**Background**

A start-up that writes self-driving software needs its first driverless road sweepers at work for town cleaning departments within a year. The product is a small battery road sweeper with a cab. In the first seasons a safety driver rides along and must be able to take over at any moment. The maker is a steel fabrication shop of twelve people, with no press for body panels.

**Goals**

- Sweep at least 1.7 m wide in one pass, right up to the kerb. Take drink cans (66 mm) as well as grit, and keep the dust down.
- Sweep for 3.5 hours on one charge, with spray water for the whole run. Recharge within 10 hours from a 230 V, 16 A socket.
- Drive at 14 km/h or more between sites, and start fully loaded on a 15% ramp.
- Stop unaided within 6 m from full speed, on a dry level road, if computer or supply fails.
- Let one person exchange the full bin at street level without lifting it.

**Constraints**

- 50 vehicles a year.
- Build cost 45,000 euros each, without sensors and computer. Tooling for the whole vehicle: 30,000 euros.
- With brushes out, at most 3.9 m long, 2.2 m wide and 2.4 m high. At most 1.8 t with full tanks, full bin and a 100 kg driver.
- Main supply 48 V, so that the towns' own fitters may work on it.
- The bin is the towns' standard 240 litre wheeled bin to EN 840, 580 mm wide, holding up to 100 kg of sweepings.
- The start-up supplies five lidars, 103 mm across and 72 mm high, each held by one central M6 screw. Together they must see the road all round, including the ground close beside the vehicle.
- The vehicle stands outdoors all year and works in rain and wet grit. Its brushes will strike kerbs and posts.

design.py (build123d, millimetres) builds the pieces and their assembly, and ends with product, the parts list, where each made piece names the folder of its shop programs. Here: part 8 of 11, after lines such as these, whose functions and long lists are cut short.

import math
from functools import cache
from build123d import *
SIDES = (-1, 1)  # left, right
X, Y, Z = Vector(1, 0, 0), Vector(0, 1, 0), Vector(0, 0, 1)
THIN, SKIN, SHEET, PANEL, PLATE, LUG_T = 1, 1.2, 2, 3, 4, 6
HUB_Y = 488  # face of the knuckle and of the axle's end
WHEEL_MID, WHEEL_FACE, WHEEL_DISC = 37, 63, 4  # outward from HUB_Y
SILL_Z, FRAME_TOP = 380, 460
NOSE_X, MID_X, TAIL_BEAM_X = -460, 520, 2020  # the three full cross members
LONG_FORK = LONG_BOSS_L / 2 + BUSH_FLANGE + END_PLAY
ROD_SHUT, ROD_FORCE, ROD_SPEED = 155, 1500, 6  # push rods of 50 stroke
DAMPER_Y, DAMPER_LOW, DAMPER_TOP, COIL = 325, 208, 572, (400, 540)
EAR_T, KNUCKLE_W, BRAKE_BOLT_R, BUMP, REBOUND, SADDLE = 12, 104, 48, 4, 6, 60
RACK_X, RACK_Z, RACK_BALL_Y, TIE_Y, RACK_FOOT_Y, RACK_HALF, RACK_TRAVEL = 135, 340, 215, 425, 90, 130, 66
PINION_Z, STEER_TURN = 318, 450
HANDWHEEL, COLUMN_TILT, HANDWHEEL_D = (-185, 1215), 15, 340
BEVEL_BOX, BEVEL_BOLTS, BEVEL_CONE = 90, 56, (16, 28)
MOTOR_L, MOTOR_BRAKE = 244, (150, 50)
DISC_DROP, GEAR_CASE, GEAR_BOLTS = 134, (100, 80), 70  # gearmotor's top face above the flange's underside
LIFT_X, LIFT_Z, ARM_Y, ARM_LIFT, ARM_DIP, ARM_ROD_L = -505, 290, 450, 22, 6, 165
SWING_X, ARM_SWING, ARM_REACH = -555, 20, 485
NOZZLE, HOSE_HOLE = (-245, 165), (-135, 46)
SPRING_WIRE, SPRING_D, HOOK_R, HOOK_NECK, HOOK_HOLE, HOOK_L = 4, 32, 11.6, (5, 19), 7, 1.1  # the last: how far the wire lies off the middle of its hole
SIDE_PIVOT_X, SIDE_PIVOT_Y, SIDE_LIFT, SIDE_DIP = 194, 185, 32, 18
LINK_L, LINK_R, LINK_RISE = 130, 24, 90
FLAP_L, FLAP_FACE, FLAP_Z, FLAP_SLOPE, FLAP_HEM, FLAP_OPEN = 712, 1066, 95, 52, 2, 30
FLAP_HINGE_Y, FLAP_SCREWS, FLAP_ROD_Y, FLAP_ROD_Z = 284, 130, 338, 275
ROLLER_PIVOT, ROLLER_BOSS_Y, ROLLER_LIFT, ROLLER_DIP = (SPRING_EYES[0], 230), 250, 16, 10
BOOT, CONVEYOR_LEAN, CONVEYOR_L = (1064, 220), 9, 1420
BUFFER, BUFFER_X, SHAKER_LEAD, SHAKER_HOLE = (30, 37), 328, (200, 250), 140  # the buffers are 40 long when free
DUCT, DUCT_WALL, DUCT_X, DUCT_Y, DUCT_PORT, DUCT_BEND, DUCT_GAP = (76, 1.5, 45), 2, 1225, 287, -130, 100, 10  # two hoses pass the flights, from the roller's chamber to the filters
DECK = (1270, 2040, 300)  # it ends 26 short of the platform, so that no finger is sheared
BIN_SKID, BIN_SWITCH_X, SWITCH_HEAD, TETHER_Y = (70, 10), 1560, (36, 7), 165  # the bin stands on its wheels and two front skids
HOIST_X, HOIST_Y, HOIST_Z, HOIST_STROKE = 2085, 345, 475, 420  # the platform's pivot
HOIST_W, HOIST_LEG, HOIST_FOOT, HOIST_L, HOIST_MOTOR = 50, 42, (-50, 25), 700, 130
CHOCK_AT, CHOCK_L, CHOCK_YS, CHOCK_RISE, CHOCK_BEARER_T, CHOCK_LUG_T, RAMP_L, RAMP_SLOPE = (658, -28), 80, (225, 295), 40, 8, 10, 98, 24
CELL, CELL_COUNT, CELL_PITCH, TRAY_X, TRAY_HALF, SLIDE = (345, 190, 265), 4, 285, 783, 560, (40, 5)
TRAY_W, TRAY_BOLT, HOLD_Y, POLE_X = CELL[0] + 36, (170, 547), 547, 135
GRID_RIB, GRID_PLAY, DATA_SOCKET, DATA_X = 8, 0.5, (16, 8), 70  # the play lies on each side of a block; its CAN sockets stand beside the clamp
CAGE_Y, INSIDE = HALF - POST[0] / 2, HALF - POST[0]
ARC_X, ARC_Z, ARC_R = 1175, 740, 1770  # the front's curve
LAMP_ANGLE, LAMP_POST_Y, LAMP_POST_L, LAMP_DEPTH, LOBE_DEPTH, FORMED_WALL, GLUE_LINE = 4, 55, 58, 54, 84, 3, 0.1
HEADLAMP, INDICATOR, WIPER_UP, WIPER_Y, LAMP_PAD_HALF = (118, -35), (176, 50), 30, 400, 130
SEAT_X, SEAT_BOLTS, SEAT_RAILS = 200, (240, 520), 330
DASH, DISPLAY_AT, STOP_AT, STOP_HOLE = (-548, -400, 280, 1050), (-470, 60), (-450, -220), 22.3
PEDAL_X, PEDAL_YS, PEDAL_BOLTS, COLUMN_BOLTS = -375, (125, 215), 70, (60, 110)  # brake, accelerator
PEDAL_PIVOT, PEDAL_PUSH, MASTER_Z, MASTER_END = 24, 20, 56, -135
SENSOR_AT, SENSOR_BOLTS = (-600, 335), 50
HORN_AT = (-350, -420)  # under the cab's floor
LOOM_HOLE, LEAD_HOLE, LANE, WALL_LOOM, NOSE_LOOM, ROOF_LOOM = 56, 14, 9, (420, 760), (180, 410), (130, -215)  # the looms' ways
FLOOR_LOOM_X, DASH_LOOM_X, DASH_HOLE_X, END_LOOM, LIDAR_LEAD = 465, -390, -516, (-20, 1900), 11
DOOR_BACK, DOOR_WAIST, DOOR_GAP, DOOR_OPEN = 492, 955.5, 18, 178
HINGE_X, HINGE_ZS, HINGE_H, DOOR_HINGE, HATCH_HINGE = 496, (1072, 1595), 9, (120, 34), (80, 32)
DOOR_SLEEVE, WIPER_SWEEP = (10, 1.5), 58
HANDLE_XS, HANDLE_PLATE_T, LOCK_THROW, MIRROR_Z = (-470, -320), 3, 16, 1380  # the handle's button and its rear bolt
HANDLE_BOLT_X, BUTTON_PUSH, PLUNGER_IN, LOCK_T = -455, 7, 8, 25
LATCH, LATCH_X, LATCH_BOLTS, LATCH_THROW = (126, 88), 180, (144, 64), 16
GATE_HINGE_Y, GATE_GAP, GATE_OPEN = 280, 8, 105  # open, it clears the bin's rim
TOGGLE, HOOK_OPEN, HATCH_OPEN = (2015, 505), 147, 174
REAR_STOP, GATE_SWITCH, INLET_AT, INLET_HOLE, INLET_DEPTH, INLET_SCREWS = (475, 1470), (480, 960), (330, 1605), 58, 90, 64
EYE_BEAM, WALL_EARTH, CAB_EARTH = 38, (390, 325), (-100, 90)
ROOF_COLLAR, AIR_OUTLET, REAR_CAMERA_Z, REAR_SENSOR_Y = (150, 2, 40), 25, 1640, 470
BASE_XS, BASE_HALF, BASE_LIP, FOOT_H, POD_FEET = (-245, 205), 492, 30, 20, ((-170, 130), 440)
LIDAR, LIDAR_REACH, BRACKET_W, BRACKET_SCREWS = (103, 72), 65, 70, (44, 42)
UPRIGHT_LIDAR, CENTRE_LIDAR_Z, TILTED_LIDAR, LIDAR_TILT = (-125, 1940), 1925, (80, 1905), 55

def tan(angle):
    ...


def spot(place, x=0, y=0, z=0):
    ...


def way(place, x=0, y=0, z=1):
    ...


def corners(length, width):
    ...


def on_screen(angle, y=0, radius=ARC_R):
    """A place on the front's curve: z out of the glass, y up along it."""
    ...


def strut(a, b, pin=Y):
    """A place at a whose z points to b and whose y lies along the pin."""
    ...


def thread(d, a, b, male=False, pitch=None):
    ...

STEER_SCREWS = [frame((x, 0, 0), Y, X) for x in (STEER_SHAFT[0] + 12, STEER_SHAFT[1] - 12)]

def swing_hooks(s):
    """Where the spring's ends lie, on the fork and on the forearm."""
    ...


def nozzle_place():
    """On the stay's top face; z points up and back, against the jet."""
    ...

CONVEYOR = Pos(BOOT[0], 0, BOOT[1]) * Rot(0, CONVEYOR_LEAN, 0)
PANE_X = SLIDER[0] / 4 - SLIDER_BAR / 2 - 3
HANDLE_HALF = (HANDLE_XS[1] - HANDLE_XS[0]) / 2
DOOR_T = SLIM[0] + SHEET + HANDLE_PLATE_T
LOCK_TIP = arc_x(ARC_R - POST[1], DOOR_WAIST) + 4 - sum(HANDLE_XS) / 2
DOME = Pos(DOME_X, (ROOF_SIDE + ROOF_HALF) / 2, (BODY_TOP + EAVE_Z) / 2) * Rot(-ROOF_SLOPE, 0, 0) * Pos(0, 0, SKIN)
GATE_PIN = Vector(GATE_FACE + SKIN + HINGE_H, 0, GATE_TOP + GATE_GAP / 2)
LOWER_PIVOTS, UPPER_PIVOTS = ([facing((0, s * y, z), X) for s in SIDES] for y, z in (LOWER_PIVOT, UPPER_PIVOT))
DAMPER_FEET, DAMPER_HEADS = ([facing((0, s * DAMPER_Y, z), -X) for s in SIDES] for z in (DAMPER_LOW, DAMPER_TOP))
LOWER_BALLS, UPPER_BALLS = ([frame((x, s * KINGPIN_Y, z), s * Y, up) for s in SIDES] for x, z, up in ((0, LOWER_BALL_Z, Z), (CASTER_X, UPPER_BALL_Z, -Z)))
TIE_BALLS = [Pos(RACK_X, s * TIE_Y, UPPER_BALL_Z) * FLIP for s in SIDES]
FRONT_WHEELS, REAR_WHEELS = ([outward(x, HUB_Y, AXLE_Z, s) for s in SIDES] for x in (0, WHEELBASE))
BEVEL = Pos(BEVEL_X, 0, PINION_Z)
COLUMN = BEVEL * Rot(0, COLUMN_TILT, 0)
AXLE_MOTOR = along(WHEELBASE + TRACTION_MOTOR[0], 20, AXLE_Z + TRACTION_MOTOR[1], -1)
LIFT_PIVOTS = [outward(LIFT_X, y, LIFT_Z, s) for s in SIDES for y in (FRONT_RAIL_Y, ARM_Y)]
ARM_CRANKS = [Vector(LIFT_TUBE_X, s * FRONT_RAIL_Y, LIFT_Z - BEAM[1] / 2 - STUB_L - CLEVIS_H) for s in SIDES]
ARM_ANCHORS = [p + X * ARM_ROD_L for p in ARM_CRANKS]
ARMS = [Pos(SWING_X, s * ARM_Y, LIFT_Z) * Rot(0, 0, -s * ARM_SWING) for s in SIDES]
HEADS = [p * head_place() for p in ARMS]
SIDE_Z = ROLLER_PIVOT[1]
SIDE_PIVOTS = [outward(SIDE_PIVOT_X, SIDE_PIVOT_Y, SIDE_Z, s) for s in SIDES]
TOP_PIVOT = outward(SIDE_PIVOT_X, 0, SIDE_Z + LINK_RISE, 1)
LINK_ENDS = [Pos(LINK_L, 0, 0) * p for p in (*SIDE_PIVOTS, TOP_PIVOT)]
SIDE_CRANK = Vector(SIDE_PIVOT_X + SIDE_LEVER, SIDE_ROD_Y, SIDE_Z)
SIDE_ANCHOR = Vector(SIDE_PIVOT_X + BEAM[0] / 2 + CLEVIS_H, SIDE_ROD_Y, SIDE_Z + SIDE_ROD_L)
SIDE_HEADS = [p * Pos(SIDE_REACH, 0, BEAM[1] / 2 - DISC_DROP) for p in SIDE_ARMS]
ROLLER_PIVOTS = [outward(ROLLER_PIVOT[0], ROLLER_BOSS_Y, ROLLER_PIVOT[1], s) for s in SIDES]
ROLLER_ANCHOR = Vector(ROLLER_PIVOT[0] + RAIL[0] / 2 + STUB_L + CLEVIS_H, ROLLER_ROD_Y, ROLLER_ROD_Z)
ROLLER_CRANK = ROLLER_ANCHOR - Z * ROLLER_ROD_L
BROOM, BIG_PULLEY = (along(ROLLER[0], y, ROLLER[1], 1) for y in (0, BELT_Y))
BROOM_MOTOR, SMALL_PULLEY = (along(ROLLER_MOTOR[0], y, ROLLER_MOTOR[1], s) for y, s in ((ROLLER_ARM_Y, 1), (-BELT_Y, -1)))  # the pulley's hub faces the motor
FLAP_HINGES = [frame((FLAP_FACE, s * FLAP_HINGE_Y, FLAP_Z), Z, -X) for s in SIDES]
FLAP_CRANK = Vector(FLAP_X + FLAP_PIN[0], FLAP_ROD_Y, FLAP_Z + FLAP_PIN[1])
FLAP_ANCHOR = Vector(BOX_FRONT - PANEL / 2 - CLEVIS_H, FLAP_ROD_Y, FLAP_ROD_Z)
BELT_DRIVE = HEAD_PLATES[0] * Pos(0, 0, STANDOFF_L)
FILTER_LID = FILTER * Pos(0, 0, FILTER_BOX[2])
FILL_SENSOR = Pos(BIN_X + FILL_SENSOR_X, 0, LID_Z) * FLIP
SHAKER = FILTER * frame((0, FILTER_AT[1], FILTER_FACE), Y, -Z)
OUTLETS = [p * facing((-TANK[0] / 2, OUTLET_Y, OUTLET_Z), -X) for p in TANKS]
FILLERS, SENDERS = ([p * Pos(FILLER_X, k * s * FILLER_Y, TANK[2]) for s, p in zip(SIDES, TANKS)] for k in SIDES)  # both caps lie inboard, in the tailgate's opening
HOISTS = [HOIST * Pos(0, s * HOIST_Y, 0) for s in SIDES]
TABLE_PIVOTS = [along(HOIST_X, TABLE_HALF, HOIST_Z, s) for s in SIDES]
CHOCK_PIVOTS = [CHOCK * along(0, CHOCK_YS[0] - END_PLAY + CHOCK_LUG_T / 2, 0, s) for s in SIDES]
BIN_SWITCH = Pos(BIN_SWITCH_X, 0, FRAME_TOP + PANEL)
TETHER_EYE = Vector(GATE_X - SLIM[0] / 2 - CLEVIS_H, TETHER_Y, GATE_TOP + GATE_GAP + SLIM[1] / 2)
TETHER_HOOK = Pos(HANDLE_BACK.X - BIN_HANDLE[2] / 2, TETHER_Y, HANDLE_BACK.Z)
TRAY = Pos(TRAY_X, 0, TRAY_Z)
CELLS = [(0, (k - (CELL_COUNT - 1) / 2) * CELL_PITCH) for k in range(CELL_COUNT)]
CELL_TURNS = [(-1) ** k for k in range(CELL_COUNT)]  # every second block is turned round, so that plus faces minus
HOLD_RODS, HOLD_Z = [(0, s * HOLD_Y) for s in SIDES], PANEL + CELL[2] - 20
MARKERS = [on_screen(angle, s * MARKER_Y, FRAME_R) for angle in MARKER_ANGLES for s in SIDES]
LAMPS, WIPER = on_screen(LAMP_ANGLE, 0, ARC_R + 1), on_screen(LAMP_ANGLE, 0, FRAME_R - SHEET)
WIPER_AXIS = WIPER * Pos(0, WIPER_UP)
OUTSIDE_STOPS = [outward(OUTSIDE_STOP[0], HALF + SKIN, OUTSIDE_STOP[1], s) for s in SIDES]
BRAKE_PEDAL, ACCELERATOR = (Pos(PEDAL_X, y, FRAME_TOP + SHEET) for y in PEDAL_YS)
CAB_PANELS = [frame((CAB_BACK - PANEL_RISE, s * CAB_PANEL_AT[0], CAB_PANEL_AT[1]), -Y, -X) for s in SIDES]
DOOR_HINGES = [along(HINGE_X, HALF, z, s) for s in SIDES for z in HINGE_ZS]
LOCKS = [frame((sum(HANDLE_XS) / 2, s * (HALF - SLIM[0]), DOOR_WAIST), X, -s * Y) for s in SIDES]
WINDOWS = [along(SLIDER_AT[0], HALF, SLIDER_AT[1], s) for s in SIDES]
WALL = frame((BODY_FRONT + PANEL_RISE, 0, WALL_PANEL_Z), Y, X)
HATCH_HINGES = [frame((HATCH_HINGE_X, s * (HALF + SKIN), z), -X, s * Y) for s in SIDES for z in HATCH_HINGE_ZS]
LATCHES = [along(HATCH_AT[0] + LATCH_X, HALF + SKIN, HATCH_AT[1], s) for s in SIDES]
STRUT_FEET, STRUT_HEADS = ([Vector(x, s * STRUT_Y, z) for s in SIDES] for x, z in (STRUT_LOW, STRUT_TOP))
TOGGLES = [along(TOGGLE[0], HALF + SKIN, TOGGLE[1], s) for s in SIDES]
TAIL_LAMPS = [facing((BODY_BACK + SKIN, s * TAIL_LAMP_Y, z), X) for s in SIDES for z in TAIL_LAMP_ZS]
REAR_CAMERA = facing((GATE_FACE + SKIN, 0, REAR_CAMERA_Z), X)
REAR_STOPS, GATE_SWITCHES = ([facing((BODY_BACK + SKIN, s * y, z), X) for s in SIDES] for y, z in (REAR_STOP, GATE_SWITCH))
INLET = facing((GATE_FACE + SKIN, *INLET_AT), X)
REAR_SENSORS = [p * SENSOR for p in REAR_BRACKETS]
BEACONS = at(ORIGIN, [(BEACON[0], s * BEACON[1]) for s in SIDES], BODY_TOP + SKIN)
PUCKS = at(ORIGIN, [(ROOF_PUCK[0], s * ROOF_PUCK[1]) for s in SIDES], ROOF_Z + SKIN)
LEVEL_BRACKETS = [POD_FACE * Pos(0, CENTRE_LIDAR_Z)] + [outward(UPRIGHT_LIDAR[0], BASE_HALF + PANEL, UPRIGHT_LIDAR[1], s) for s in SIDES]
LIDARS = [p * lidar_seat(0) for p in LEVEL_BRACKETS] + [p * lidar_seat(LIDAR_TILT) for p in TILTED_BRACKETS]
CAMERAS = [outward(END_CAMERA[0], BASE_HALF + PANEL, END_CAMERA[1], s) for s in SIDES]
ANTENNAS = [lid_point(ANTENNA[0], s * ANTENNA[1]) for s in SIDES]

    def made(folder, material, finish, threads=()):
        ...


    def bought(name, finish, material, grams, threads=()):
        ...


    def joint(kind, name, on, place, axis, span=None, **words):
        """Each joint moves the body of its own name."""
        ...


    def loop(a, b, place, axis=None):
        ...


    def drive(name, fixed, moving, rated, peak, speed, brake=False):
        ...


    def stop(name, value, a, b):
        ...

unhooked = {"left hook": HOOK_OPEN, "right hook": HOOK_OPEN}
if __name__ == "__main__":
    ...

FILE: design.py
    joints = [
        joint("hinge", "column", "frame", COLUMN.position, way(COLUMN), [-STEER_TURN, STEER_TURN]),
        joint("hinge", "pinion", "frame", (RACK_X, 0, PINION_Z), X),
        joint("slide", "rack", "frame", (RACK_X, 0, RACK_Z), Y, [-RACK_TRAVEL, RACK_TRAVEL]),
        # Below 0 the three kinds of lift press the tufts on the road and take up their wear; the tufts bend, but are drawn stiff
        joint("hinge", "side lift", "frame", (SIDE_PIVOT_X, 0, SIDE_Z), -Y, [-SIDE_DIP, SIDE_LIFT]),
        joint("hinge", "side carrier", "side lift", (SIDE_PIVOT_X + LINK_L, 0, SIDE_Z), Y),
        joint("hinge", "top link", "frame", TOP_PIVOT.position, Y),
        joint("hinge", "roller lift", "frame", (ROLLER_PIVOT[0], 0, ROLLER_PIVOT[1]), Y, [-ROLLER_DIP, ROLLER_LIFT]),
        joint("hinge", "roller", "roller lift", BROOM.position, Y),
        joint("hinge", "roller rotor", "roller lift", BROOM_MOTOR.position, Y),
        joint("hinge", "litter flap", "frame", spot(FLAP_HINGES[0], z=HINGE_H), -Y, [0, FLAP_OPEN]),
        joint("hinge", "head drum", "frame", spot(CONVEYOR, z=CONVEYOR_L), Y),
        joint("hinge", "boot drum", "frame", CONVEYOR.position, Y),
        joint("hinge", "fan", "frame", spot(FILTER_LID, z=120), -way(FILTER_LID)),
        joint("hinge", "wiper", "frame", spot(WIPER_AXIS, z=40), -way(WIPER_AXIS), [0, WIPER_SWEEP]),
        joint("hinge", "brake pedal", "frame", spot(BRAKE_PEDAL, z=PEDAL_PIVOT), -Y, [0, PEDAL_PUSH], holds_by="hand"),
        joint("hinge", "tailgate", "frame", GATE_PIN, -Y, [0, GATE_OPEN], after=unhooked, holds_by=["Gas spring tube-1", "Gas spring rod-1"]),
        # The full bin is drawn back on to the unfolded platform, which then sinks to the road
        joint("slide", "bin lift", "frame", HOISTS[0].position, -Z, [0, HOIST_STROKE]),
        joint("hinge", "platform", "bin lift", TABLE_PIVOTS[0].position, Y, [0, 90], after=unhooked | {"tailgate": GATE_OPEN}, holds_by=["Friction washer-2", "Platform arm-1"]),
        joint("hinge", "chocks", "platform", CHOCK_PIVOTS[0].position, Y, [0, CHOCK_RISE], after=unhooked | {"tailgate": GATE_OPEN, "platform": 90}, holds_by="load")]
    loops, springs = [loop("top link", "side carrier", LINK_ENDS[2].position, Y)], []
    stops = [stop("tailgate", GATE_OPEN, "Gas spring tube-1", "Gas spring rod-1"), *[stop("platform", angle, "Platform arm-1", "Stop bar-1") for angle in (0, 90)]]
    stops += [stop("chocks", 0, "Chock ramp-1", "Platform rib-3"), stop("chocks", CHOCK_RISE, "Chock ramp-1", "Chock bearer-2")]
    drives = [
        drive("column", "Steering column-1", "Column shaft-1", 30, 45, 360),
        drive("roller", "Roller motor-1", "Roller motor shaft-1", 14, 28, 3000),
        drive("head drum", "Conveyor gearmotor-1", "Conveyor quill-1", 18, 40, 900),
        drive("fan", "Fan housing-1", "Fan wheel-1", 1.4, 2.8, 18000),
        drive("bin lift", "Hoist column-1", "Hoist leg-1", 1500, 1500, 15, True),
        drive("wiper", "Wiper motor-1", "Wiper spindle-1", 5, 15, 180)]

    def push_rod(name, case, ram, lift, pivot, anchor, crank):
        """A self-locking push rod from the frame to a lift's crank; its force and speed are taken at the crank's lever."""
        run = (crank - anchor).normalized()
        lever = abs((crank - Vector(pivot)).cross(run).Y)
        joints.extend([joint("hinge", f"{name} push rod", "frame", anchor, Y), joint("slide", f"{name} ram", f"{name} push rod", crank, run)])
        loops.append(loop(f"{name} ram", lift, crank, Y))
        torque = round(ROD_FORCE * lever / 1000)
        drives.append(drive(lift, case, ram, torque, torque, round(math.degrees(ROD_SPEED / lever), 1), True))

    # Each push rod's two end switches are set at assembly to the ends of its lift's range, and cut its motor there
    push_rod("flap", "Push rod case-2", "Flap rod ram-1", "litter flap", spot(FLAP_HINGES[0], z=HINGE_H), FLAP_ANCHOR, FLAP_CRANK)
    # A brush's weight keeps its crank pin on one end of the ram's slot. Over a bump the pin rides along the slot; that float gets no joint
    push_rod("roller", "Push rod case-1", "Push rod ram-1", "roller lift", ROLLER_PIVOTS[0].position, ROLLER_ANCHOR, ROLLER_CRANK)
    push_rod("side", "Push rod case-3", "Push rod ram-2", "side lift", SIDE_PIVOTS[0].position, SIDE_ANCHOR, SIDE_CRANK)
    for k, (s, side) in enumerate(zip(SIDES, ("left", "right"))):
        n, lower, knuckle, lift = k + 1, f"{side} lower wishbone", f"{side} knuckle", f"{side} arm lift"
        joints += [
            joint("hinge", lower, "frame", LOWER_PIVOTS[k].position, s * X, [-REBOUND, BUMP]),
            joint("hinge", f"{side} upper wishbone", "frame", UPPER_PIVOTS[k].position, s * X),
            joint("ball", knuckle, lower, LOWER_BALLS[k].position, Z),
            joint("ball", f"{side} tie rod", "rack", (RACK_X, s * RACK_BALL_Y, RACK_Z), TIE_BALLS[k].position - Vector(RACK_X, s * RACK_BALL_Y, RACK_Z)),
            joint("hinge", f"{side} damper", lower, DAMPER_FEET[k].position, X),
            joint("slide", f"{side} damper rod", f"{side} damper", (0, s * DAMPER_Y, COIL[0]), Z),
            joint("hinge", f"{side} front wheel", knuckle, spot(FRONT_WHEELS[k], z=WHEEL_MID), -Y),
            joint("hinge", f"{side} rear wheel", "frame", spot(REAR_WHEELS[k], z=WHEEL_MID), -Y),  # the axle rides on its leaf springs, which get no joint
            joint("hinge", lift, "frame", (LIFT_X, s * ARM_Y, LIFT_Z), Y, [-ARM_DIP, ARM_LIFT]),
            joint("hinge", f"{side} forearm", lift, ARMS[k].position, s * Z, [0, 2 * ARM_SWING]),
            joint("hinge", f"{side} front disc", f"{side} forearm", spot(HEADS[k], z=DISC_DROP / 2), s * way(HEADS[k])),
            joint("hinge", f"{side} side disc", "side carrier", spot(SIDE_HEADS[k], z=DISC_DROP / 2), s * way(SIDE_HEADS[k])),
            joint("hinge", f"{side} door", "frame", spot(DOOR_HINGES[2 * k], z=HINGE_H), -s * Z, [0, DOOR_OPEN], after={f"{side} lock": LOCK_THROW}, holds_by="hand"),
            joint("slide", f"{side} lock", f"{side} door", spot(LOCKS[k], LOCK_TIP + 27, 0, 14), X, [0, LOCK_THROW]),
            joint("slide", f"{side} button", f"{side} door", spot(LOCKS[k], -HANDLE_HALF, 0, -DOOR_T - 10), -s * Y, [0, BUTTON_PUSH]),
            joint("slide", f"{side} window", f"{side} door", spot(WINDOWS[k], PANE_X, 0, -13), -X, [0, 2 * PANE_X]),
            joint("hinge", f"{side} hatch", "frame", spot(HATCH_HINGES[2 * k], z=HINGE_H), s * Z, [0, HATCH_OPEN], after={f"{side} latch": LATCH_THROW}, holds_by="hand"),
            joint("slide", f"{side} latch", f"{side} hatch", spot(LATCHES[k], 35, 0, -18), -X, [0, LATCH_THROW]),
            joint("hinge", f"{side} hook", "frame", spot(TOGGLES[k], z=15), s * Z, [0, HOOK_OPEN], holds_by=[f"Toggle base-{n}", f"Toggle hook-{n}"]),
            joint("hinge", f"{side} gas rod", "frame", STRUT_FEET[k], Y),
            joint("slide", f"{side} gas spring", f"{side} gas rod", STRUT_HEADS[k], STRUT_HEADS[k] - STRUT_FEET[k])]
        loops += [
            loop(f"{side} upper wishbone", knuckle, UPPER_BALLS[k].position),
            loop(f"{side} tie rod", knuckle, TIE_BALLS[k].position),
            loop(f"{side} damper rod", "frame", DAMPER_HEADS[k].position, X),
            loop(f"{side} gas spring", "tailgate", STRUT_HEADS[k], Y)]
        post, ear = swing_hooks(s)
        reach = (ear - post).normalized() * HOOK_L
        springs += [
            {"copy": f"Damper spring-{n}", "from": [f"{side} damper", [0, s * DAMPER_Y, COIL[0]]], "to": [f"{side} damper rod", [0, s * DAMPER_Y, COIL[1]]]},
            {"copy": f"Swing spring-{n}", "from": [lift, list(post + reach)], "to": [f"{side} forearm", list(ear - reach)]}]
        stops += [stop(f"{side} forearm", angle, f"Arm root plate-{n}", f"Swing cheek-{2 * n}") for angle in (0, 2 * ARM_SWING)]
        stops.append(stop(lower, BUMP, f"Damper tube-{n}", f"Bump stop-{n}"))
        drives += [
            drive(f"{side} rear wheel", "Traction motor-1", f"Half shaft-{n}", 140, 480, 1000, True),  # one motor and a differential: each wheel is given half
            drive(f"{side} side disc", f"Disc gearmotor-{n}", f"Disc spindle-{n}", 18, 40, 600),
            drive(f"{side} front disc", f"Disc gearmotor-{n + 2}", f"Disc spindle-{n + 2}", 18, 40, 600)]
        push_rod(side, f"Push rod case-{n + 3}", f"Push rod ram-{n + 2}", lift, LIFT_PIVOTS[2 * k].position, ARM_ANCHORS[k], ARM_CRANKS[k])

    def sweeping(turns, **moves):
        spinning = {f"{side} {disc} disc": 360 * turns for side in ("left", "right") for disc in ("front", "side")}
        return spinning | {"left lower wishbone": 0, "right lower wishbone": 0, "roller": 720 * turns, "head drum": 540 * turns, "fan": 1080 * turns} | moves

    def lifts(share):
        return {"left arm lift": share * ARM_LIFT, "right arm lift": share * ARM_LIFT, "side lift": share * SIDE_LIFT, "roller lift": share * ROLLER_LIFT, "litter flap": share * FLAP_OPEN}

    # 48 V (51.2 V nominal), 280 Ah, afloat from the frame: four LiFePO4 blocks in series, every pole under a boot > fuse 250 A > disconnect > contactor; 200 A peak.
    #   Each block's own BMS (250 A) cuts off on a short circuit or a full, empty or hot cell, bars charging below freezing, and sends its charge and current limits on CAN.
    #   Everything that only the main fuse protects is 35 mm2. After the contactor: traction controller (275 A) > axle motor 3 x 25 mm2 and encoder;
    #   brush controller (8 x 30 A) > four disc gearmotors 12 A peak, roller 30 A, conveyor 18 A, fan 18 A, shaker 4 A, each on 2 x 2.5 mm2.
    #   Ahead of the contactor, each behind a branch fuse of 32 A on 2 x 6 mm2: charger 25 A, converter 16 A, inverter 25 A (the red and blue lines).
    # 230 V: inlet in the rear gable, with its residual-current breaker > charger; inverter > breakers and service socket. Each has an earth wire to its own bolt on bare steel.
    # 12 V, 50 A, isolated: converter > 2 x 10 mm2, fused 60 A > auxiliary battery and its fuse block > steering column 30 A, brake unit 25 A, parking puller 13 A and body module 30 A
    #   (2 x 4 mm2 each), computer 17 A > switch (powers lidars, cameras, antennas and the three bumper sensors), the control board's logic 1 A,
    #   and the actuator contactor 27 A (2 x 4 mm2). It alone feeds the board's rod relays (12 A) and the body module's bridges (15 A).
    #   The board's four pairs of reversing relays (3 A) work the brushes' push rods; its coil outputs enable the safety relay and switch the pump's relay (5 A).
    #   It reads accelerator and stop switch, which it feeds with 3.3 V, seat switch and stop loop.
    #   The body module has an output, and a core in the looms, for each of: headlamps, markers and tail lamps, left indicators, right indicators, stop lamps,
    #   reversing lamps with beepers, beacons, wiper and horn (5 A each). Its bridges work the flap's rod (3 A) and the bin lift's columns (6 A each).
    #   It reads the tanks' senders and the bin's fill sensor: the pump stops when the tanks are dry, and sweeping at the level set for the bin's 100 kg.
    # CAN: computer > board > brush controller > traction controller > battery blocks, board > body module, and computer > brake unit > parking puller > steering column.
    #   The ports of the two 48 V controllers and of the blocks are isolated, so that the bus lies on the 12 V ground alone.
    # Stop: five buttons (dash, cab quarters, rear corners) in series on two channels, and the watchdog > safety relay. Its first group of contacts feeds the 48 V contactor's coil,
    #   the motor brake's coil (48 V, from the traction controller) and the brake unit's release input; its second group feeds the actuator contactor's coil.
    #   On a stop, a hung computer or a lost supply both groups open: traction, brushes, conveyor, all five push rods and the bin lift lose their power, the self-locking
    #   screws hold, and the motor brake's springs close: 32 N m x 28 on the 254 radius is 3.5 kN, a stop in 4.5 m from 16 km/h. Steering, lamps and computer stay.
    # Interlocks: an open tailgate (two sensors; it cannot shut over the unfolded platform), a missing bin or an open inlet lid opens the first group only,
    #   so that the vehicle stands braked, with its conveyor dead, while the lift is worked or the cord is in. The safety edge opens the second group.
    # Foot brake: pedal > master cylinder > two hoses > brake unit, which lets them through when dead > four drums. It needs no current.
    # Each brush is lowered until its motor draws the set current (the side discs: the higher of their two), which keeps its pressure as the tufts wear.
    # Out and return are drawn as one sheathed cable. The keyed plugs at each unit and where a loom leaves frame, cab, body or pod,
    # and lugs, ties and the tees at pump and brake unit, are not drawn
    LEAD, RED, BLUE, EARTH, HOSE = "black rubber", "red rubber", "blue rubber", "#9bb820 plastic", "#202428 plastic"

    def run(body, d, route):
        """Straight from corner to corner, with bends of three and a half diameters."""
        route = [Vector(p) for p in route]
        heads = [(b - a).normalized() for a, b in zip(route, route[1:])]
        points = [(route[0], heads[0])]
        for corner, before, after in zip(route[1:], heads, heads[1:]):
            if cut := round(3.5 * d * tan(before.get_angle(after) / 2), 3):
                points += [(corner - before * cut, before), (corner + after * cut, after)]
        return [[body, list(p), list(head)] for p, head in points + [(route[-1], heads[-1])]]

    def cable(d, route, body=None, beyond=(), finish=LEAD):
        """It hangs in a free loop between the frame and a body that moves."""
        return {"d": d, "finish": finish, "through": run("frame", d, route) + (run(body, d, beyond) if body else [])}

    def lane(k, *way):
        """The kth of sixteen places in a loom; its ends lie level with the loom's."""
        i, j = divmod(k, 4)
        shift, way = Vector(i - 1.5, j - 1.5, (i + j) % 4 - 1.5) * LANE, [Vector(p) for p in way]
        level = lambda a, b: a + shift - (b - a) * (shift.dot(b - a) / (b - a).length ** 2)
        return [level(*way[:2])] + [p + shift for p in way[1:-1]] + [level(way[-1], way[-2])]

    def spots(place, *points):
        return [spot(place, *p) for p in points]

    def into(place, depth=20, clear=30):
        """To the leads' end of a hollow stud."""
        return spots(place, (0, 0, -depth - clear), (0, 0, -depth))

    def channel(k):
        """Out of the brush controller."""
        return [(640, y, 1120 + 20 * k) for y in (-400, -445)] + [(720 + 9 * k, -445, 1120 + 20 * k)]

    def output(k):
        """Out of the control board."""
        return [(621, 12 * k - 60, z) for z in (1245, 1200)] + [(720, 12 * k - 60, 1200), (720, 12 * k - 60, 830)]

    def fused(k):
        """Out of the auxiliary battery's fuse block."""
        return [(707, 200 + 25 * k, 900), (770, 200 + 25 * k, 900), (770, 200 + 25 * k, 830)]

    def switched(k, z):
        """Out of the body module, and up or down to that height."""
        x, y = 735 + 9 * (k % 2), 250 + 12 * k
        return [(642, y, 1052), (x, y, 1052), (x, y, z)]

    loom_y, loom_z = WALL_LOOM
    to_cab = {s: [(730, s * loom_y, 860), (730, s * loom_y, loom_z), (FLOOR_LOOM_X, s * loom_y, loom_z)] for s in SIDES}
    to_service = {s: [(FLOOR_LOOM_X, s * loom_y, 505), (FLOOR_LOOM_X, s * 240, 505)] for s in SIDES}
    to_nose = {s: [(135, s * 240, 505), (135, s * NOSE_LOOM[0], 505), (135, s * NOSE_LOOM[0], NOSE_LOOM[1]), (DASH_LOOM_X, s * NOSE_LOOM[0], NOSE_LOOM[1])] for s in SIDES}
    to_dash = to_service[-1] + to_nose[-1] + [(DASH_LOOM_X, -NOSE_LOOM[0], 530), (-520, -235, 530)]
    to_axle = {s: [(1030, s * 412, 860), (1030, s * 412, 355), (1570, s * 412, 355)] for s in SIDES}
    to_pod = [(280, -355, loom_z), (330, -355, loom_z), (330, -285, loom_z), (528, -285, loom_z), (528, ROOF_LOOM[1], loom_z + 70), (528, ROOF_LOOM[1], 1730), (*ROOF_LOOM, 1730), (*ROOF_LOOM, 1870)]
    to_computer = to_cab[-1][:2] + [(330, -loom_y, loom_z)]
    from_computer = [(330, -loom_y, loom_z), to_cab[-1][2]]
    pole = lambda row, y, z=0: spot(TRAY, row * POLE_X, y, PANEL + CELL[2] + z)
    can_port = lambda row, y, z=0: spot(TRAY, row * DATA_X, y, HOLD_Z + DATA_SOCKET[1] + z)
    links, end = [(-turn, y) for (_, y), turn in zip(CELLS[:-1], CELL_TURNS)], CELLS[-1][1]
    fork = Vector(-520, -240, 860)  # where the front loom's cores part
    rear_forks, sensor_fork = [Vector(2060, s * 540, 1640) for s in SIDES], Vector(2060, -520, 1600)
    guard_forks = [Vector(2030, s * 490, 1540) for s in SIDES]
    to_master = [(135, -NOSE_LOOM[0], 505), *to_dash[-4:-1], (-460, -100, 530)]

    cables = [
        # 48 V
        *[cable(11, [pole(row, y + 11, -10), pole(row, y + CELL_PITCH - 11, -10)], finish=RED) for row, y in links],
        cable(11, [pole(1, -end), pole(1, -end, 45), pole(1, -180, 45), pole(-1, -180, 45), (630, -110, 862), (630, -45, 862)], finish=RED),
        cable(11, [pole(1, end), pole(1, end, 45), pole(1, 20, 45), (800, -85, 900), (665, -85, 900), (665, -140, 900)]),
        cable(11, [(630, 0, 880), (630, 0, 925)], finish=RED),
        cable(11, [(630, 0, 995), (630, 0, 1045)], finish=RED),
        cable(11, [(650, -40, 1080), (650, -90, 1080), (650, -90, 1000), (650, -140, 1000)], finish=RED),
        cable(11, [(665, -40, 1098), (665, -90, 1098), (645, -90, 1180), (645, -140, 1180)], finish=RED),
        cable(11, [(640, -350, 1060), (640, -350, 1105)]),
        cable(11, [(630, -40, 975), (630, -112, 975), (630, -112, 1425), (630, -60, 1425)], finish=RED),
        cable(11, [(622, -150, 1275), (622, -150, 1465), (622, -60, 1465)]),
        cable(9, [(642, -60, 1442), (642, -200, 1442)]),
        cable(9, [(640, 60, 1442), (640, 175, 1442), (640, 175, 1275)]),
        *[cable(7, [(652, y, 1445), (700, y, 1445)] + lane(k, (700, -loom_y, 1445), (745, -loom_y, 1000), (745, -loom_y, loom_z), (505, -loom_y, loom_z), (505, -loom_y, 1000)) + [(505, -loom_y + 4 * y, 1080), (505, -loom_y + 4 * y, 1145)], finish=colour)
          for k, y, colour in ((12, -10, RED), (15, 10, BLUE))],
        *[cable(d, [(650, -300 + 25 * n, 860), (650, -300 + 25 * n, 805), (900, -300 + 25 * n, 805)] + lane(k, (900, -412, 805), (1030, -412, 805), *to_axle[-1][1:], (1570, -240, 355), (1700, -240, 400), (1936, -170, 400), (1936, -170, 305)), finish=colour)
          for n, (k, d, colour) in enumerate(((0, 9, RED), (2, 9, BLUE), (8, 9, LEAD), (10, 6, LEAD)))],
        cable(8, channel(4) + lane(5, (756, 412, 950), (1030, 412, 950), *to_axle[1][1:], (1570, 110, 355)), "roller lift", spots(BROOM_MOTOR, (0, 0, -230), (0, 0, -200))),
        cable(8, channel(5) + [(1150, -445, 1220)] + spots(BELT_DRIVE, (0, -330, 45), (0, -225, 45))),
        cable(8, channel(6) + [(720, -200, 1360)] + spots(FILTER_LID, (0, 0, 215), (0, 0, PANEL + 150))),
        cable(6, channel(7) + [(783, -445, 1580)] + spots(FILTER_LID, (*SHAKER_LEAD, 90), (*SHAKER_LEAD, -26)) + spots(SHAKER, (SHAKER_HOLE, 0, -25), (SHAKER_HOLE, 0, 34), (60, 0, 34))),
        # 230 V
        cable(8, into(INLET, INLET_DEPTH, 60)[::-1] + [(1950, 530, INLET_AT[1]), (655, 530, INLET_AT[1]), (655, 380, INLET_AT[1]), (655, 380, 1275)]),
        cable(8, [(500, -385, 1375), (500, -385, 1435)]),
        cable(3.5, [(625, WALL_EARTH[0], 1275)] + spots(WALL * Pos(*WALL_EARTH), (0, -35, 3.5), (0, -6, 3.5)), finish=EARTH),
        cable(3.5, spots(CAB_PANELS[0] * Pos(*CAB_EARTH), (40, 15, 3.5), (40, 0, 3.5), (6, 0, 3.5)), finish=EARTH),
        # 12 V, CAN and the stop loop
        cable(13, [(630, -250, 1455), (630, -250, 1505), (630, 435, 1505), (630, 435, 950), (630, 370, 950)]),
        cable(4, [(621, 200, 1015), (621, 200, 1060), (621, 120, 1060), (621, 120, 1190), (660, 120, 1230), (660, 120, 1385), (621, 60, 1385), (621, -18, 1385), (621, -18, 1335)]),
        cable(8, [(700, 180, 1015), (700, 180, 1060), (700, 90, 1060), (700, 90, 1140), (700, 15, 1140), (662, 15, 1140)]),
        cable(6, [(650, -30, 1160), (650, -62, 1160), (621, -52, 1205), (621, -52, 1245)]),
        cable(6, [(662, -15, 1140), (712, -15, 1140), (712, 250, 1078), (642, 250, 1078)]),
        cable(4, [(657, 250, 1385), (705, 250, 1385), (705, 0, 1165), (662, 0, 1165)]),
        cable(5, [(621, 40, 1335), (621, 40, 1400), (621, 225, 1400)]),
        cable(5, [(645, 260, 1370), (645, 260, 1320), (668, 125, 1320), (668, 125, 1090), (668, 40, 1090)]),
        cable(5, [(621, -55, 1335), (621, -55, 1375), (645, -160, 1375), (645, -160, 1275)]),
        cable(5, [(640, -200, 1105), (640, -200, 1060)]),
        cable(5, [(697, -170, 960), (TRAY_X + DATA_X, -170, 960), can_port(1, -345, 130), can_port(1, -345, 30), can_port(1, -end, 30), can_port(1, -end)]),
        *[cable(5, [can_port(row, y), can_port(row, y, 18), can_port(row, y + CELL_PITCH, 18), can_port(row, y + CELL_PITCH)]) for row, y in links],
        cable(8, fused(0) + lane(0, *to_computer)),
        cable(5, output(0) + lane(1, *to_computer)),
        cable(5, [(657, 290, 1400), (735, 290, 1400), (735, 290, 1000)] + lane(2, *to_cab[-1], *to_dash) + [(*STOP_AT, 900), (*STOP_AT, DASH[3] - 47)]),
        *[cable(5, [(657, 262 + 8 * s, 1400), (717, 262 + 8 * s, 1400), (717, 218 + 8 * s, 1100), (717, 218 + 8 * s, 1000)] + lane(k, *to_cab[s]) + spots(p, (-s * 65, -20, -100), (-s * 65, 0, -38), (-s * 10, 0, -38))) for s, k, p in zip(SIDES, (13, 3), OUTSIDE_STOPS)],
        cable(5, [(657, 305, 1400), (762, 305, 1400), (762, 360, 1000)] + lane(4, *to_cab[1], *to_service[1]) + [(465, -130, 525), (420, -130, 525)]),
        cable(5, [(688, -170, 1060), (688, -170, 1330), (645, 235, 1330), (645, 235, 1370)]),
        cable(5, [(657, 238, 1400), (790, 238, 1400), (790, 238, 1000)] + lane(15, (900, -412, 830), (1030, -412, 830), *to_axle[-1][1:], (1570, -240, 355), (1700, -240, 400)) + spots(AXLE_MOTOR, (0, 130, MOTOR_L + 32), (0, MOTOR_BRAKE[0] / 2, MOTOR_L + 32))),
        cable(8, [(625, 300, 1015), (625, 300, 1030)]),
        cable(5, [(621, 48, 1245), (621, 48, 1165), (621, 105, 1165), (635, 105, 1075), (621, 215, 1075), (621, 240, 1075)]),
        cable(8, fused(1) + lane(3, *to_cab[-1], *to_dash) + spots(BEVEL * Rot(0, COLUMN_TILT, 0), (-60, -260, 440), (-60, -200, 440))),
        cable(8, fused(2) + lane(0, *to_cab[1], *to_service[1]) + [(480, -150, 505), (420, -150, 505)]),
        cable(8, fused(3) + lane(1, *to_cab[1], *to_service[1]) + [(465, 10, 494), (390, 10, 494)]),
        cable(6, fused(4) + lane(2, *to_cab[1], *to_service[1]) + [(455, 160, 501), (400, 160, 501)]),
        cable(5, lane(10, *from_computer, *to_service[-1]) + [(250, -240, 530), (250, -205, 530)]),
        cable(5, [(260, -95, 500), (260, -25, 500)]),
        cable(5, [(230, 10, 500), (135, 10, 500)] + lane(10, *to_nose[-1][1:], *to_dash[-2:]) + spots(BEVEL * Rot(0, COLUMN_TILT, 0), (-70, -235, 580), (-70, -35, 580))),
        cable(5, lane(11, *from_computer, *to_dash) + [(DASH_HOLE_X, -200, 1000), (DASH_HOLE_X, DISPLAY_AT[1], 1000), (DASH_HOLE_X, DISPLAY_AT[1], 1064), (-495, DISPLAY_AT[1], 1064)]),
        cable(5, output(2) + lane(8, *to_cab[-1], *to_dash[:-1]) + [(-480, -100, 530), (-480, 0, 480), (-480, PEDAL_YS[1], 480), (PEDAL_X - 16, PEDAL_YS[1], 480)]),
        cable(5, [(PEDAL_X, PEDAL_YS[0] + 16, 490), (PEDAL_X, PEDAL_YS[1] - 24, 490)]),
        cable(4, output(1) + lane(14, *to_cab[-1][:2], (490, -loom_y, loom_z)) + [(490, -SEAT_RAILS / 2, loom_z), (SEAT_X + 150, -SEAT_RAILS / 2, loom_z - 15)]),
        # Lamps, wiper and horn
        cable(8, switched(4, 900) + lane(4, *to_cab[-1], *to_dash) + [fork]),
        cable(5, [fork] + spots(WIPER, (110, 25, -35), (70, 25, -35))),
        cable(3, [fork, (-520, -300, 560), (-500, HORN_AT[1], 505), (*HORN_AT, 505), (*HORN_AT, FRAME_TOP + 20)]),
        *[cable(3, [fork] + spots(LAMPS, (200, -45, -80), (s * 100, -45, -80), (s * 100, y / 12, -30), (s * 100, y / 12, 25), (s * x, y, 45), (s * x, y, LOBE_DEPTH - 20))) for s in SIDES for x, y in (HEADLAMP, INDICATOR)],
        *[cable(3, [fork, (-505, fork.Y, 600), (-505, s * 400, 600)] + into(p, 20 - LUG_T)) for s, p in zip(SIDES, MARKERS)],
        *[cable(3, into(low, 20 - LUG_T)[::-1] + [on_screen(a, s * (INSIDE - 4), ARC_R - 30).position for a in range(-4, 33, 6)] + into(high, 20 - LUG_T)) for s, low, high in zip(SIDES, MARKERS, MARKERS[2:])],
        *[cable(10, switched(6 + k, 1640) + [(735 + 9 * k, p.Y, p.Z), p]) for k, p in enumerate(rear_forks)],
        *[cable(3, [p] + into(beacon)) for p, beacon in zip(rear_forks, BEACONS)],
        *[cable(3, [rear_forks[n // 3]] + into(lamp, clear=60 - 15 * (n % 3))) for n, lamp in enumerate(TAIL_LAMPS)],
        # The rear stop buttons and the interlocks
        *[cable(7, [(657, 270 + 12 * s, 1420), (695, 270 + 12 * s, 1420), (695, 270 + 12 * s, 1540), (695, p.Y, 1540), p]) for s, p in zip(SIDES, guard_forks)],
        *[cable(5, [p] + into(button, 47)) for p, button in zip(guard_forks, REAR_STOPS)],
        *[cable(4, [p] + into(switch, clear=60)) for p, switch in zip(guard_forks, GATE_SWITCHES)],
        cable(4, [guard_forks[1]] + into(INLET * Pos(0, -15), INLET_DEPTH)),
        cable(4, [guard_forks[0], (2052, -450, 1400), (2052, -450, 480), (2052, -420, 420), (2052, -420, SILL_Z - 12), (TAIL_BEAM_X + 6, -390, SILL_Z - 12), (TAIL_BEAM_X + 6, -DECK[2], SILL_Z - 12)]),
        cable(4, into(BIN_SWITCH)[::-1] + spots(BIN_SWITCH, (0, -45, -50), (0, -90, -15))
              + [(x, -DECK[2] - 7, z) for x, z in ((BIN_SWITCH_X, FRAME_TOP - 12), (1985, FRAME_TOP - 12), (1985, SILL_Z - 12), (TAIL_BEAM_X + 6, SILL_Z - 12))]),
        # The bin's tether; the swaged stop behind its clevis is not drawn
        cable(4, spots(TETHER_HOOK, (11, 0, -64), (11, 0, -95)) + [(2080, TETHER_Y, 1290), (2080, TETHER_Y, 1125), (2080, 230, 1125), (2080, 230, 1290)]
              + [(TETHER_EYE.X, y, z) for y, z in ((230, 1350), (230, TETHER_EYE.Z), (TETHER_Y - 13, TETHER_EYE.Z))], finish="stainless steel"),
        # Bin lift, litter flap, and the levels of tanks and bin
        *[cable(6, [p] + spots(column * Pos(0, 0, HOIST_FOOT[1] + HOIST_L + HOIST_MOTOR), (0, 0, 200), (0, 0, 0))) for p, column in zip(rear_forks, HOISTS)],
        *[cable(4, [p] + spots(sender, (0, 0, 120), (0, 0, 26))) for p, sender in zip(rear_forks, SENDERS)],
        cable(4, [rear_forks[1]] + into(FILL_SENSOR, clear=90)),
        cable(6, switched(5, 960) + lane(10, (900, 412, 860), *to_axle[1][:2], (925, 412, 355), (925, FLAP_ROD_Y, 330)), "flap push rod", spots(strut(FLAP_ANCHOR, FLAP_CRANK, -Y), (-85, 0, 29), (-60, 0, 29))),
        # Sensors
        cable(4, into(DOME, clear=60)[::-1] + [(740, 500, 1620), (740, -470, 1620), (740, -470, 1000)] + lane(9, *to_computer)),
        cable(6, [(200, -400, 760), (200, -377.5, 760)]),
        cable(8, [sensor_fork, (755, sensor_fork.Y, sensor_fork.Z), (755, -480, 1000)] + lane(11, *to_computer)),
        cable(4, [sensor_fork, (sensor_fork.X, 0, REAR_CAMERA_Z), into(REAR_CAMERA)[1]]),
        *[cable(5, [sensor_fork, (2052, s * 440, 1560), (2052, s * 440, 480), (2052, s * 410, 420), (2052, s * 410, SENSOR_AT[1]), (2000, s * 410, SENSOR_AT[1])] + into(p, 0, 40)) for s, p in zip(SIDES, REAR_SENSORS)],
        cable(6, lane(0, *to_pod) + [(-150, 0, CENTRE_LIDAR_Z - LIDAR_LEAD), (BASE_XS[0] - LIDAR_REACH + LIDAR[0] / 2, 0, CENTRE_LIDAR_Z - LIDAR_LEAD)]),
        *[cable(6, lane(1 + k, *to_pod) + spots(LEVEL_BRACKETS[1 + k], (0, -LIDAR_LEAD, -90), (0, -LIDAR_LEAD, LIDAR_REACH - LIDAR[0] / 2))) for k in range(2)],
        *[cable(6, lane(3 + k, *to_pod) + [(END_LOOM[0], s * y, END_LOOM[1]) for y in (400, 520)] + spots(LIDARS[3 + k], (s * 90, 0, 9), (s * LIDAR[0] / 2, 0, 9))) for k, s in enumerate(SIDES)],
        *[cable(5, lane(5 + k, *to_pod) + into(p, 0, 60)) for k, p in enumerate(CAMERAS)],
        *[cable(4, lane(7 + k, *to_pod) + into(p, clear=60)) for k, p in enumerate(ANTENNAS)],
        *[cable(4, lane(9 + k, *to_pod[:6]) + [(440, ROOF_LOOM[1], 1735)] + into(p, clear=40)) for k, p in enumerate(PUCKS)],
        cable(6, lane(14, *to_pod[:3], (FLOOR_LOOM_X, -285, loom_z), to_cab[-1][2], *to_service[-1], *to_nose[-1]) + [(DASH_LOOM_X, -150, 345), (-530, -100, SENSOR_AT[1]), (-550, 0, SENSOR_AT[1]), (SENSOR_AT[0], 0, SENSOR_AT[1])]),
        # The push rods of the side discs and the roller
        cable(6, output(4) + lane(7, *to_cab[-1], (FLOOR_LOOM_X, -loom_y, 350), (FLOOR_LOOM_X, -190, 350), (320, -190, 350)), "side push rod", spots(strut(SIDE_ANCHOR, SIDE_CRANK), (-38, -50, 29), (-38, -22, 29))),
        cable(6, output(5) + lane(13, (900, -412, 830), (1030, -412, 830), *to_axle[-1][1:], (1570, -290, 355)), "roller push rod", spots(strut(ROLLER_ANCHOR, ROLLER_CRANK), (-38, -50, 29), (-38, -22, 29)))]
    for k, (s, side) in enumerate(zip(SIDES, ("left", "right"))):
        def out_along(y):
            """Up inside the forearm, and past the gearbox under the guard."""
            return spots(ARMS[k], (-90, y / 7, -90), (-90, y / 7, 10), (-250, y / 7, 10), (-290, y / 7, -25)) + spots(HEADS[k], (150, y, 45), (90, y, 80), (-50, y, 80))

        arm_root = [(DASH_LOOM_X, s * NOSE_LOOM[0], 345), (DASH_LOOM_X, s * 360, 345), (DASH_LOOM_X, s * 360, 250)]
        tank_lead = spots(OUTLETS[k], (0, 0, 25), (0, 0, 225))
        past_duct = lambda y: [(DUCT_X + x, s * (y + out), SILL_Z - 9) for x, out in ((-110, 0), (-50, 48), (50, 48), (110, 0))]
        under = lambda y: [(485, s * y, 560), (485, s * y, SILL_Z - 9), *past_duct(y), (1610, s * y, SILL_Z - 9)]
        cables += [
            cable(8, channel(k) + lane(5, *to_cab[s], *to_service[s], *to_nose[s], *arm_root), f"{side} forearm", out_along(-55) + spots(HEADS[k], (-90, -55, 92), (-130, -42, 92))),
            cable(8, channel(2 + k) + lane(6, (738 + 9 * k, s * 412, 920), (1030, s * 412, 920), (1030, s * 412, 450)), "side carrier", spots(SIDE_HEADS[k], (210, 0, 92), (178, 0, 92))),
            cable(6, output(6 + k) + lane(6, *to_cab[s], *to_service[s], *to_nose[s][:3], (-330, s * NOSE_LOOM[0], NOSE_LOOM[1]), (-330, s * NOSE_LOOM[0], 350)), f"{side} push rod", spots(strut(ARM_ANCHORS[k], ARM_CRANKS[k], -Y), (-85, 0, 29), (-60, 0, 29))),
            # Water: tank > pump > nozzle
            cable(10, tank_lead + [(1150, s * 312, 560), (1150, s * 312, SILL_Z - 9), (475, s * 312, SILL_Z - 9), (475, s * 312, 580), (400, 160 + s * 60, 580), (345, 160 + s * 20, 545), (301, 160 + s * 20, 545)], finish=HOSE),
            cable(8, [(220, 160 + s * 15, 510), (195, 160 + s * 15, 510)] + lane(13, (135, 160 + s * 15, 510), *to_nose[s][1 + (s > 0):], *arm_root), f"{side} forearm",
                  out_along(55) + spots(HEADS[k], (-90, HOSE_HOLE[1], 80), (*HOSE_HOLE, 80), (*HOSE_HOLE, 190), (-175, 15, 255)) + spots(HEADS[k] * nozzle_place(), (0, 0, 75), (0, 0, 24)), finish=HOSE),
            cable(10, spots(SENDERS[k], (50, 0, 12), (115, 0, 12)) + [(2050, s * 535, SILL_Z)], finish=HOSE),  # the overflow
            # Brake hoses, flexible steel-braided PTFE from end to end, and the parking cables
            cable(6, [(200, -150 + s * 20, 490), (165, -150 + s * 20, 490)] + lane(1 + 8 * k, *to_master) + spots(BRAKE_PEDAL, (-85 + s * 20, -70, MASTER_Z), (-85 + s * 20, -15, MASTER_Z)), finish=HOSE),
            cable(6, [(200, -150 + s * 20, 530), (160, -150 + s * 20, 530), (60, s * 200, 530), (-130, s * 200, 530), (-130, s * 200, 350), (-190, s * 290, 350)], f"{side} knuckle", [(-70, s * y, 300) for y in (440, HUB_Y)], finish=HOSE),
            cable(5, [(250, -150 + s * 20, 564), (250, -150 + s * 20, 590), (485, -150 + s * 20, 590)] + under(290) + [(1610, s * 430, SILL_Z - 9), (1635, s * 430, 300), (1635, s * HUB_Y, 300)], finish=HOSE),
            cable(6, [(302, 10 + s * 25, 528), (340, 10 + s * 25, 528), (420, 10 + s * 25, 545), (485, 10 + s * 60, 560)] + under(298) + [(1645, s * 420, SILL_Z - 20), (1645, s * 420, 205), (1645, s * HUB_Y, 205)])]

    S235, S355, DC01, C45, ALUMINIUM = "mild steel S235", "structural steel S355", "steel DC01", "steel C45", "aluminium 5052-H32"
    GREEN, WHITE, BLACK, GREY, ZINC = "#86c925 paint", "#f1f2f0 paint", "black paint", "grey paint", "zinc steel"
    pieces = {
        "Middle cross member": made("middle_cross_member", S355, BLACK),
        "Front rail": made("front_rail", S355, BLACK),
        "Rear rail": made("rear_rail", S355, BLACK),
        "Nose cross member": made("nose_cross_member", S355, BLACK),
        "Tail cross member": made("tail_cross_member", S355, BLACK),
        "Tail horn": made("tail_horn", S235, BLACK),
        "Hoist post": made("hoist_post", S235, BLACK),
        "Front tie": made("front_tie", S355, BLACK),
        "Rear tie": made("rear_tie", S355, BLACK),
        "Outrigger": made("outrigger", S355, BLACK),
        "Crush sleeve": made("crush_sleeve", S235, BLACK),
        "Bulkhead": made("bulkhead", S355, BLACK),
        "Subframe web": made("subframe_web", S235, BLACK),
        "Damper tower": made("damper_tower", S355, BLACK),
        "Pivot lug": made("pivot_lug", S235, BLACK),
        "Lug tie": made("lug_tie", S235, BLACK),
        "Roller lug": made("roller_lug", S235, BLACK),
        "Drop post": made("drop_post", S235, BLACK),
        "Crank stub": made("crank_stub", S235, BLACK),
        "Clevis": made("clevis", S235, BLACK),
        "Spring hanger": made("spring_hanger", S235, BLACK),
        "Bevel plate": made("bevel_plate", S235, BLACK),
        "Column plate": made("column_plate", S235, BLACK),
        "Service plate": made("service_plate", S235, BLACK),
        "Clinch nut M6": {"bought": "CLINCH M6"},
        "Battery slide": made("battery_slide", S235, BLACK),
        "Bin deck": made("bin_deck", S235, BLACK),
        "Bin stop": made("bin_stop", S235, BLACK),
        "Wheel house": made("wheel_house", S235, BLACK),
        "Tank bearer": made("tank_bearer", S235, BLACK),
        "Pickup side": made("pickup_side", S235, BLACK),
        "Pickup hood": made("pickup_hood", S235, BLACK),
        "Pickup front": made("pickup_front", S235, BLACK),
        "Upper wishbone": made("upper_wishbone", S355, BLACK),
        "Wishbone boss": made("wishbone_boss", S235, BLACK),
        "Pivot bush": bought("flanged sintered bronze bush 16 x 22 x 16", "bronze", "sintered bronze", 25),
        "Long pin": bought("grooved clevis pin 16 h9, grip 169", ZINC, C45, 286),
        "E-clip 12": {"bought": "DIN6799 12"},
        "Damper tube": bought("coil-over damper with bump and rebound stops, 364 between eyes, 106 N/mm spring, bump rubber closing on a steel sleeve after 5", BLACK, "steel", 1500),
        "Damper rod": bought("coil-over damper with bump and rebound stops, 364 between eyes, 106 N/mm spring, bump rubber closing on a steel sleeve after 5", "chrome", "steel", 728),
        "Damper spring": bought("coil-over damper with bump and rebound stops, 364 between eyes, 106 N/mm spring, bump rubber closing on a steel sleeve after 5", "red paint", "spring steel", 1150),
        "Bump stop": bought("coil-over damper with bump and rebound stops, 364 between eyes, 106 N/mm spring, bump rubber closing on a steel sleeve after 5", "black rubber", "rubber NR", 29),
        "Pivot pin": bought("grooved clevis pin 16 h9, grip 69", ZINC, C45, 129),
        "Lower wishbone": made("lower_wishbone", S355, BLACK),
        "Damper lug": made("damper_lug", S355, BLACK),
        "Bevel box": bought("steering angle gearbox 1:1, 75 degrees", "aluminium", "aluminium", 1500, [thread(8, (-BEVEL_BOX / 2, y, z), (14 - BEVEL_BOX / 2, y, z)) for y, z in corners(BEVEL_BOLTS, BEVEL_BOLTS)]),
        "Bevel input": bought("steering angle gearbox 1:1, 75 degrees", "bright steel", "steel 16MnCr5", 190),
        "Bevel output": bought("steering angle gearbox 1:1, 75 degrees", "bright steel", "steel 16MnCr5", 175),
        "Bolt M8x20": {"bought": "ISO4017 M8x20"},
        "Steering shaft": bought("intermediate steering shaft with two universal joints and a sliding spline, hubs square 12, for M6 set screws", BLACK, "steel", 1100, [thread(6, spot(p, 6), spot(p, 17)) for p in STEER_SCREWS]),
        "Rack housing": bought("rack and pinion steering gear with tie rods, 132 travel, 2.5 turns", "aluminium", "aluminium", 2600, [thread(10, (LONG_FORK + LUG_T - RACK_X, s * RACK_FOOT_Y, 0), (LONG_FORK + LUG_T - RACK_X + 22, s * RACK_FOOT_Y, 0)) for s in SIDES]),
        "Rack boot": bought("rack and pinion steering gear with tie rods, 132 travel, 2.5 turns", "black rubber", "rubber NBR", 70),
        "Rack": bought("rack and pinion steering gear with tie rods, 132 travel, 2.5 turns", "bright steel", C45, 1400),
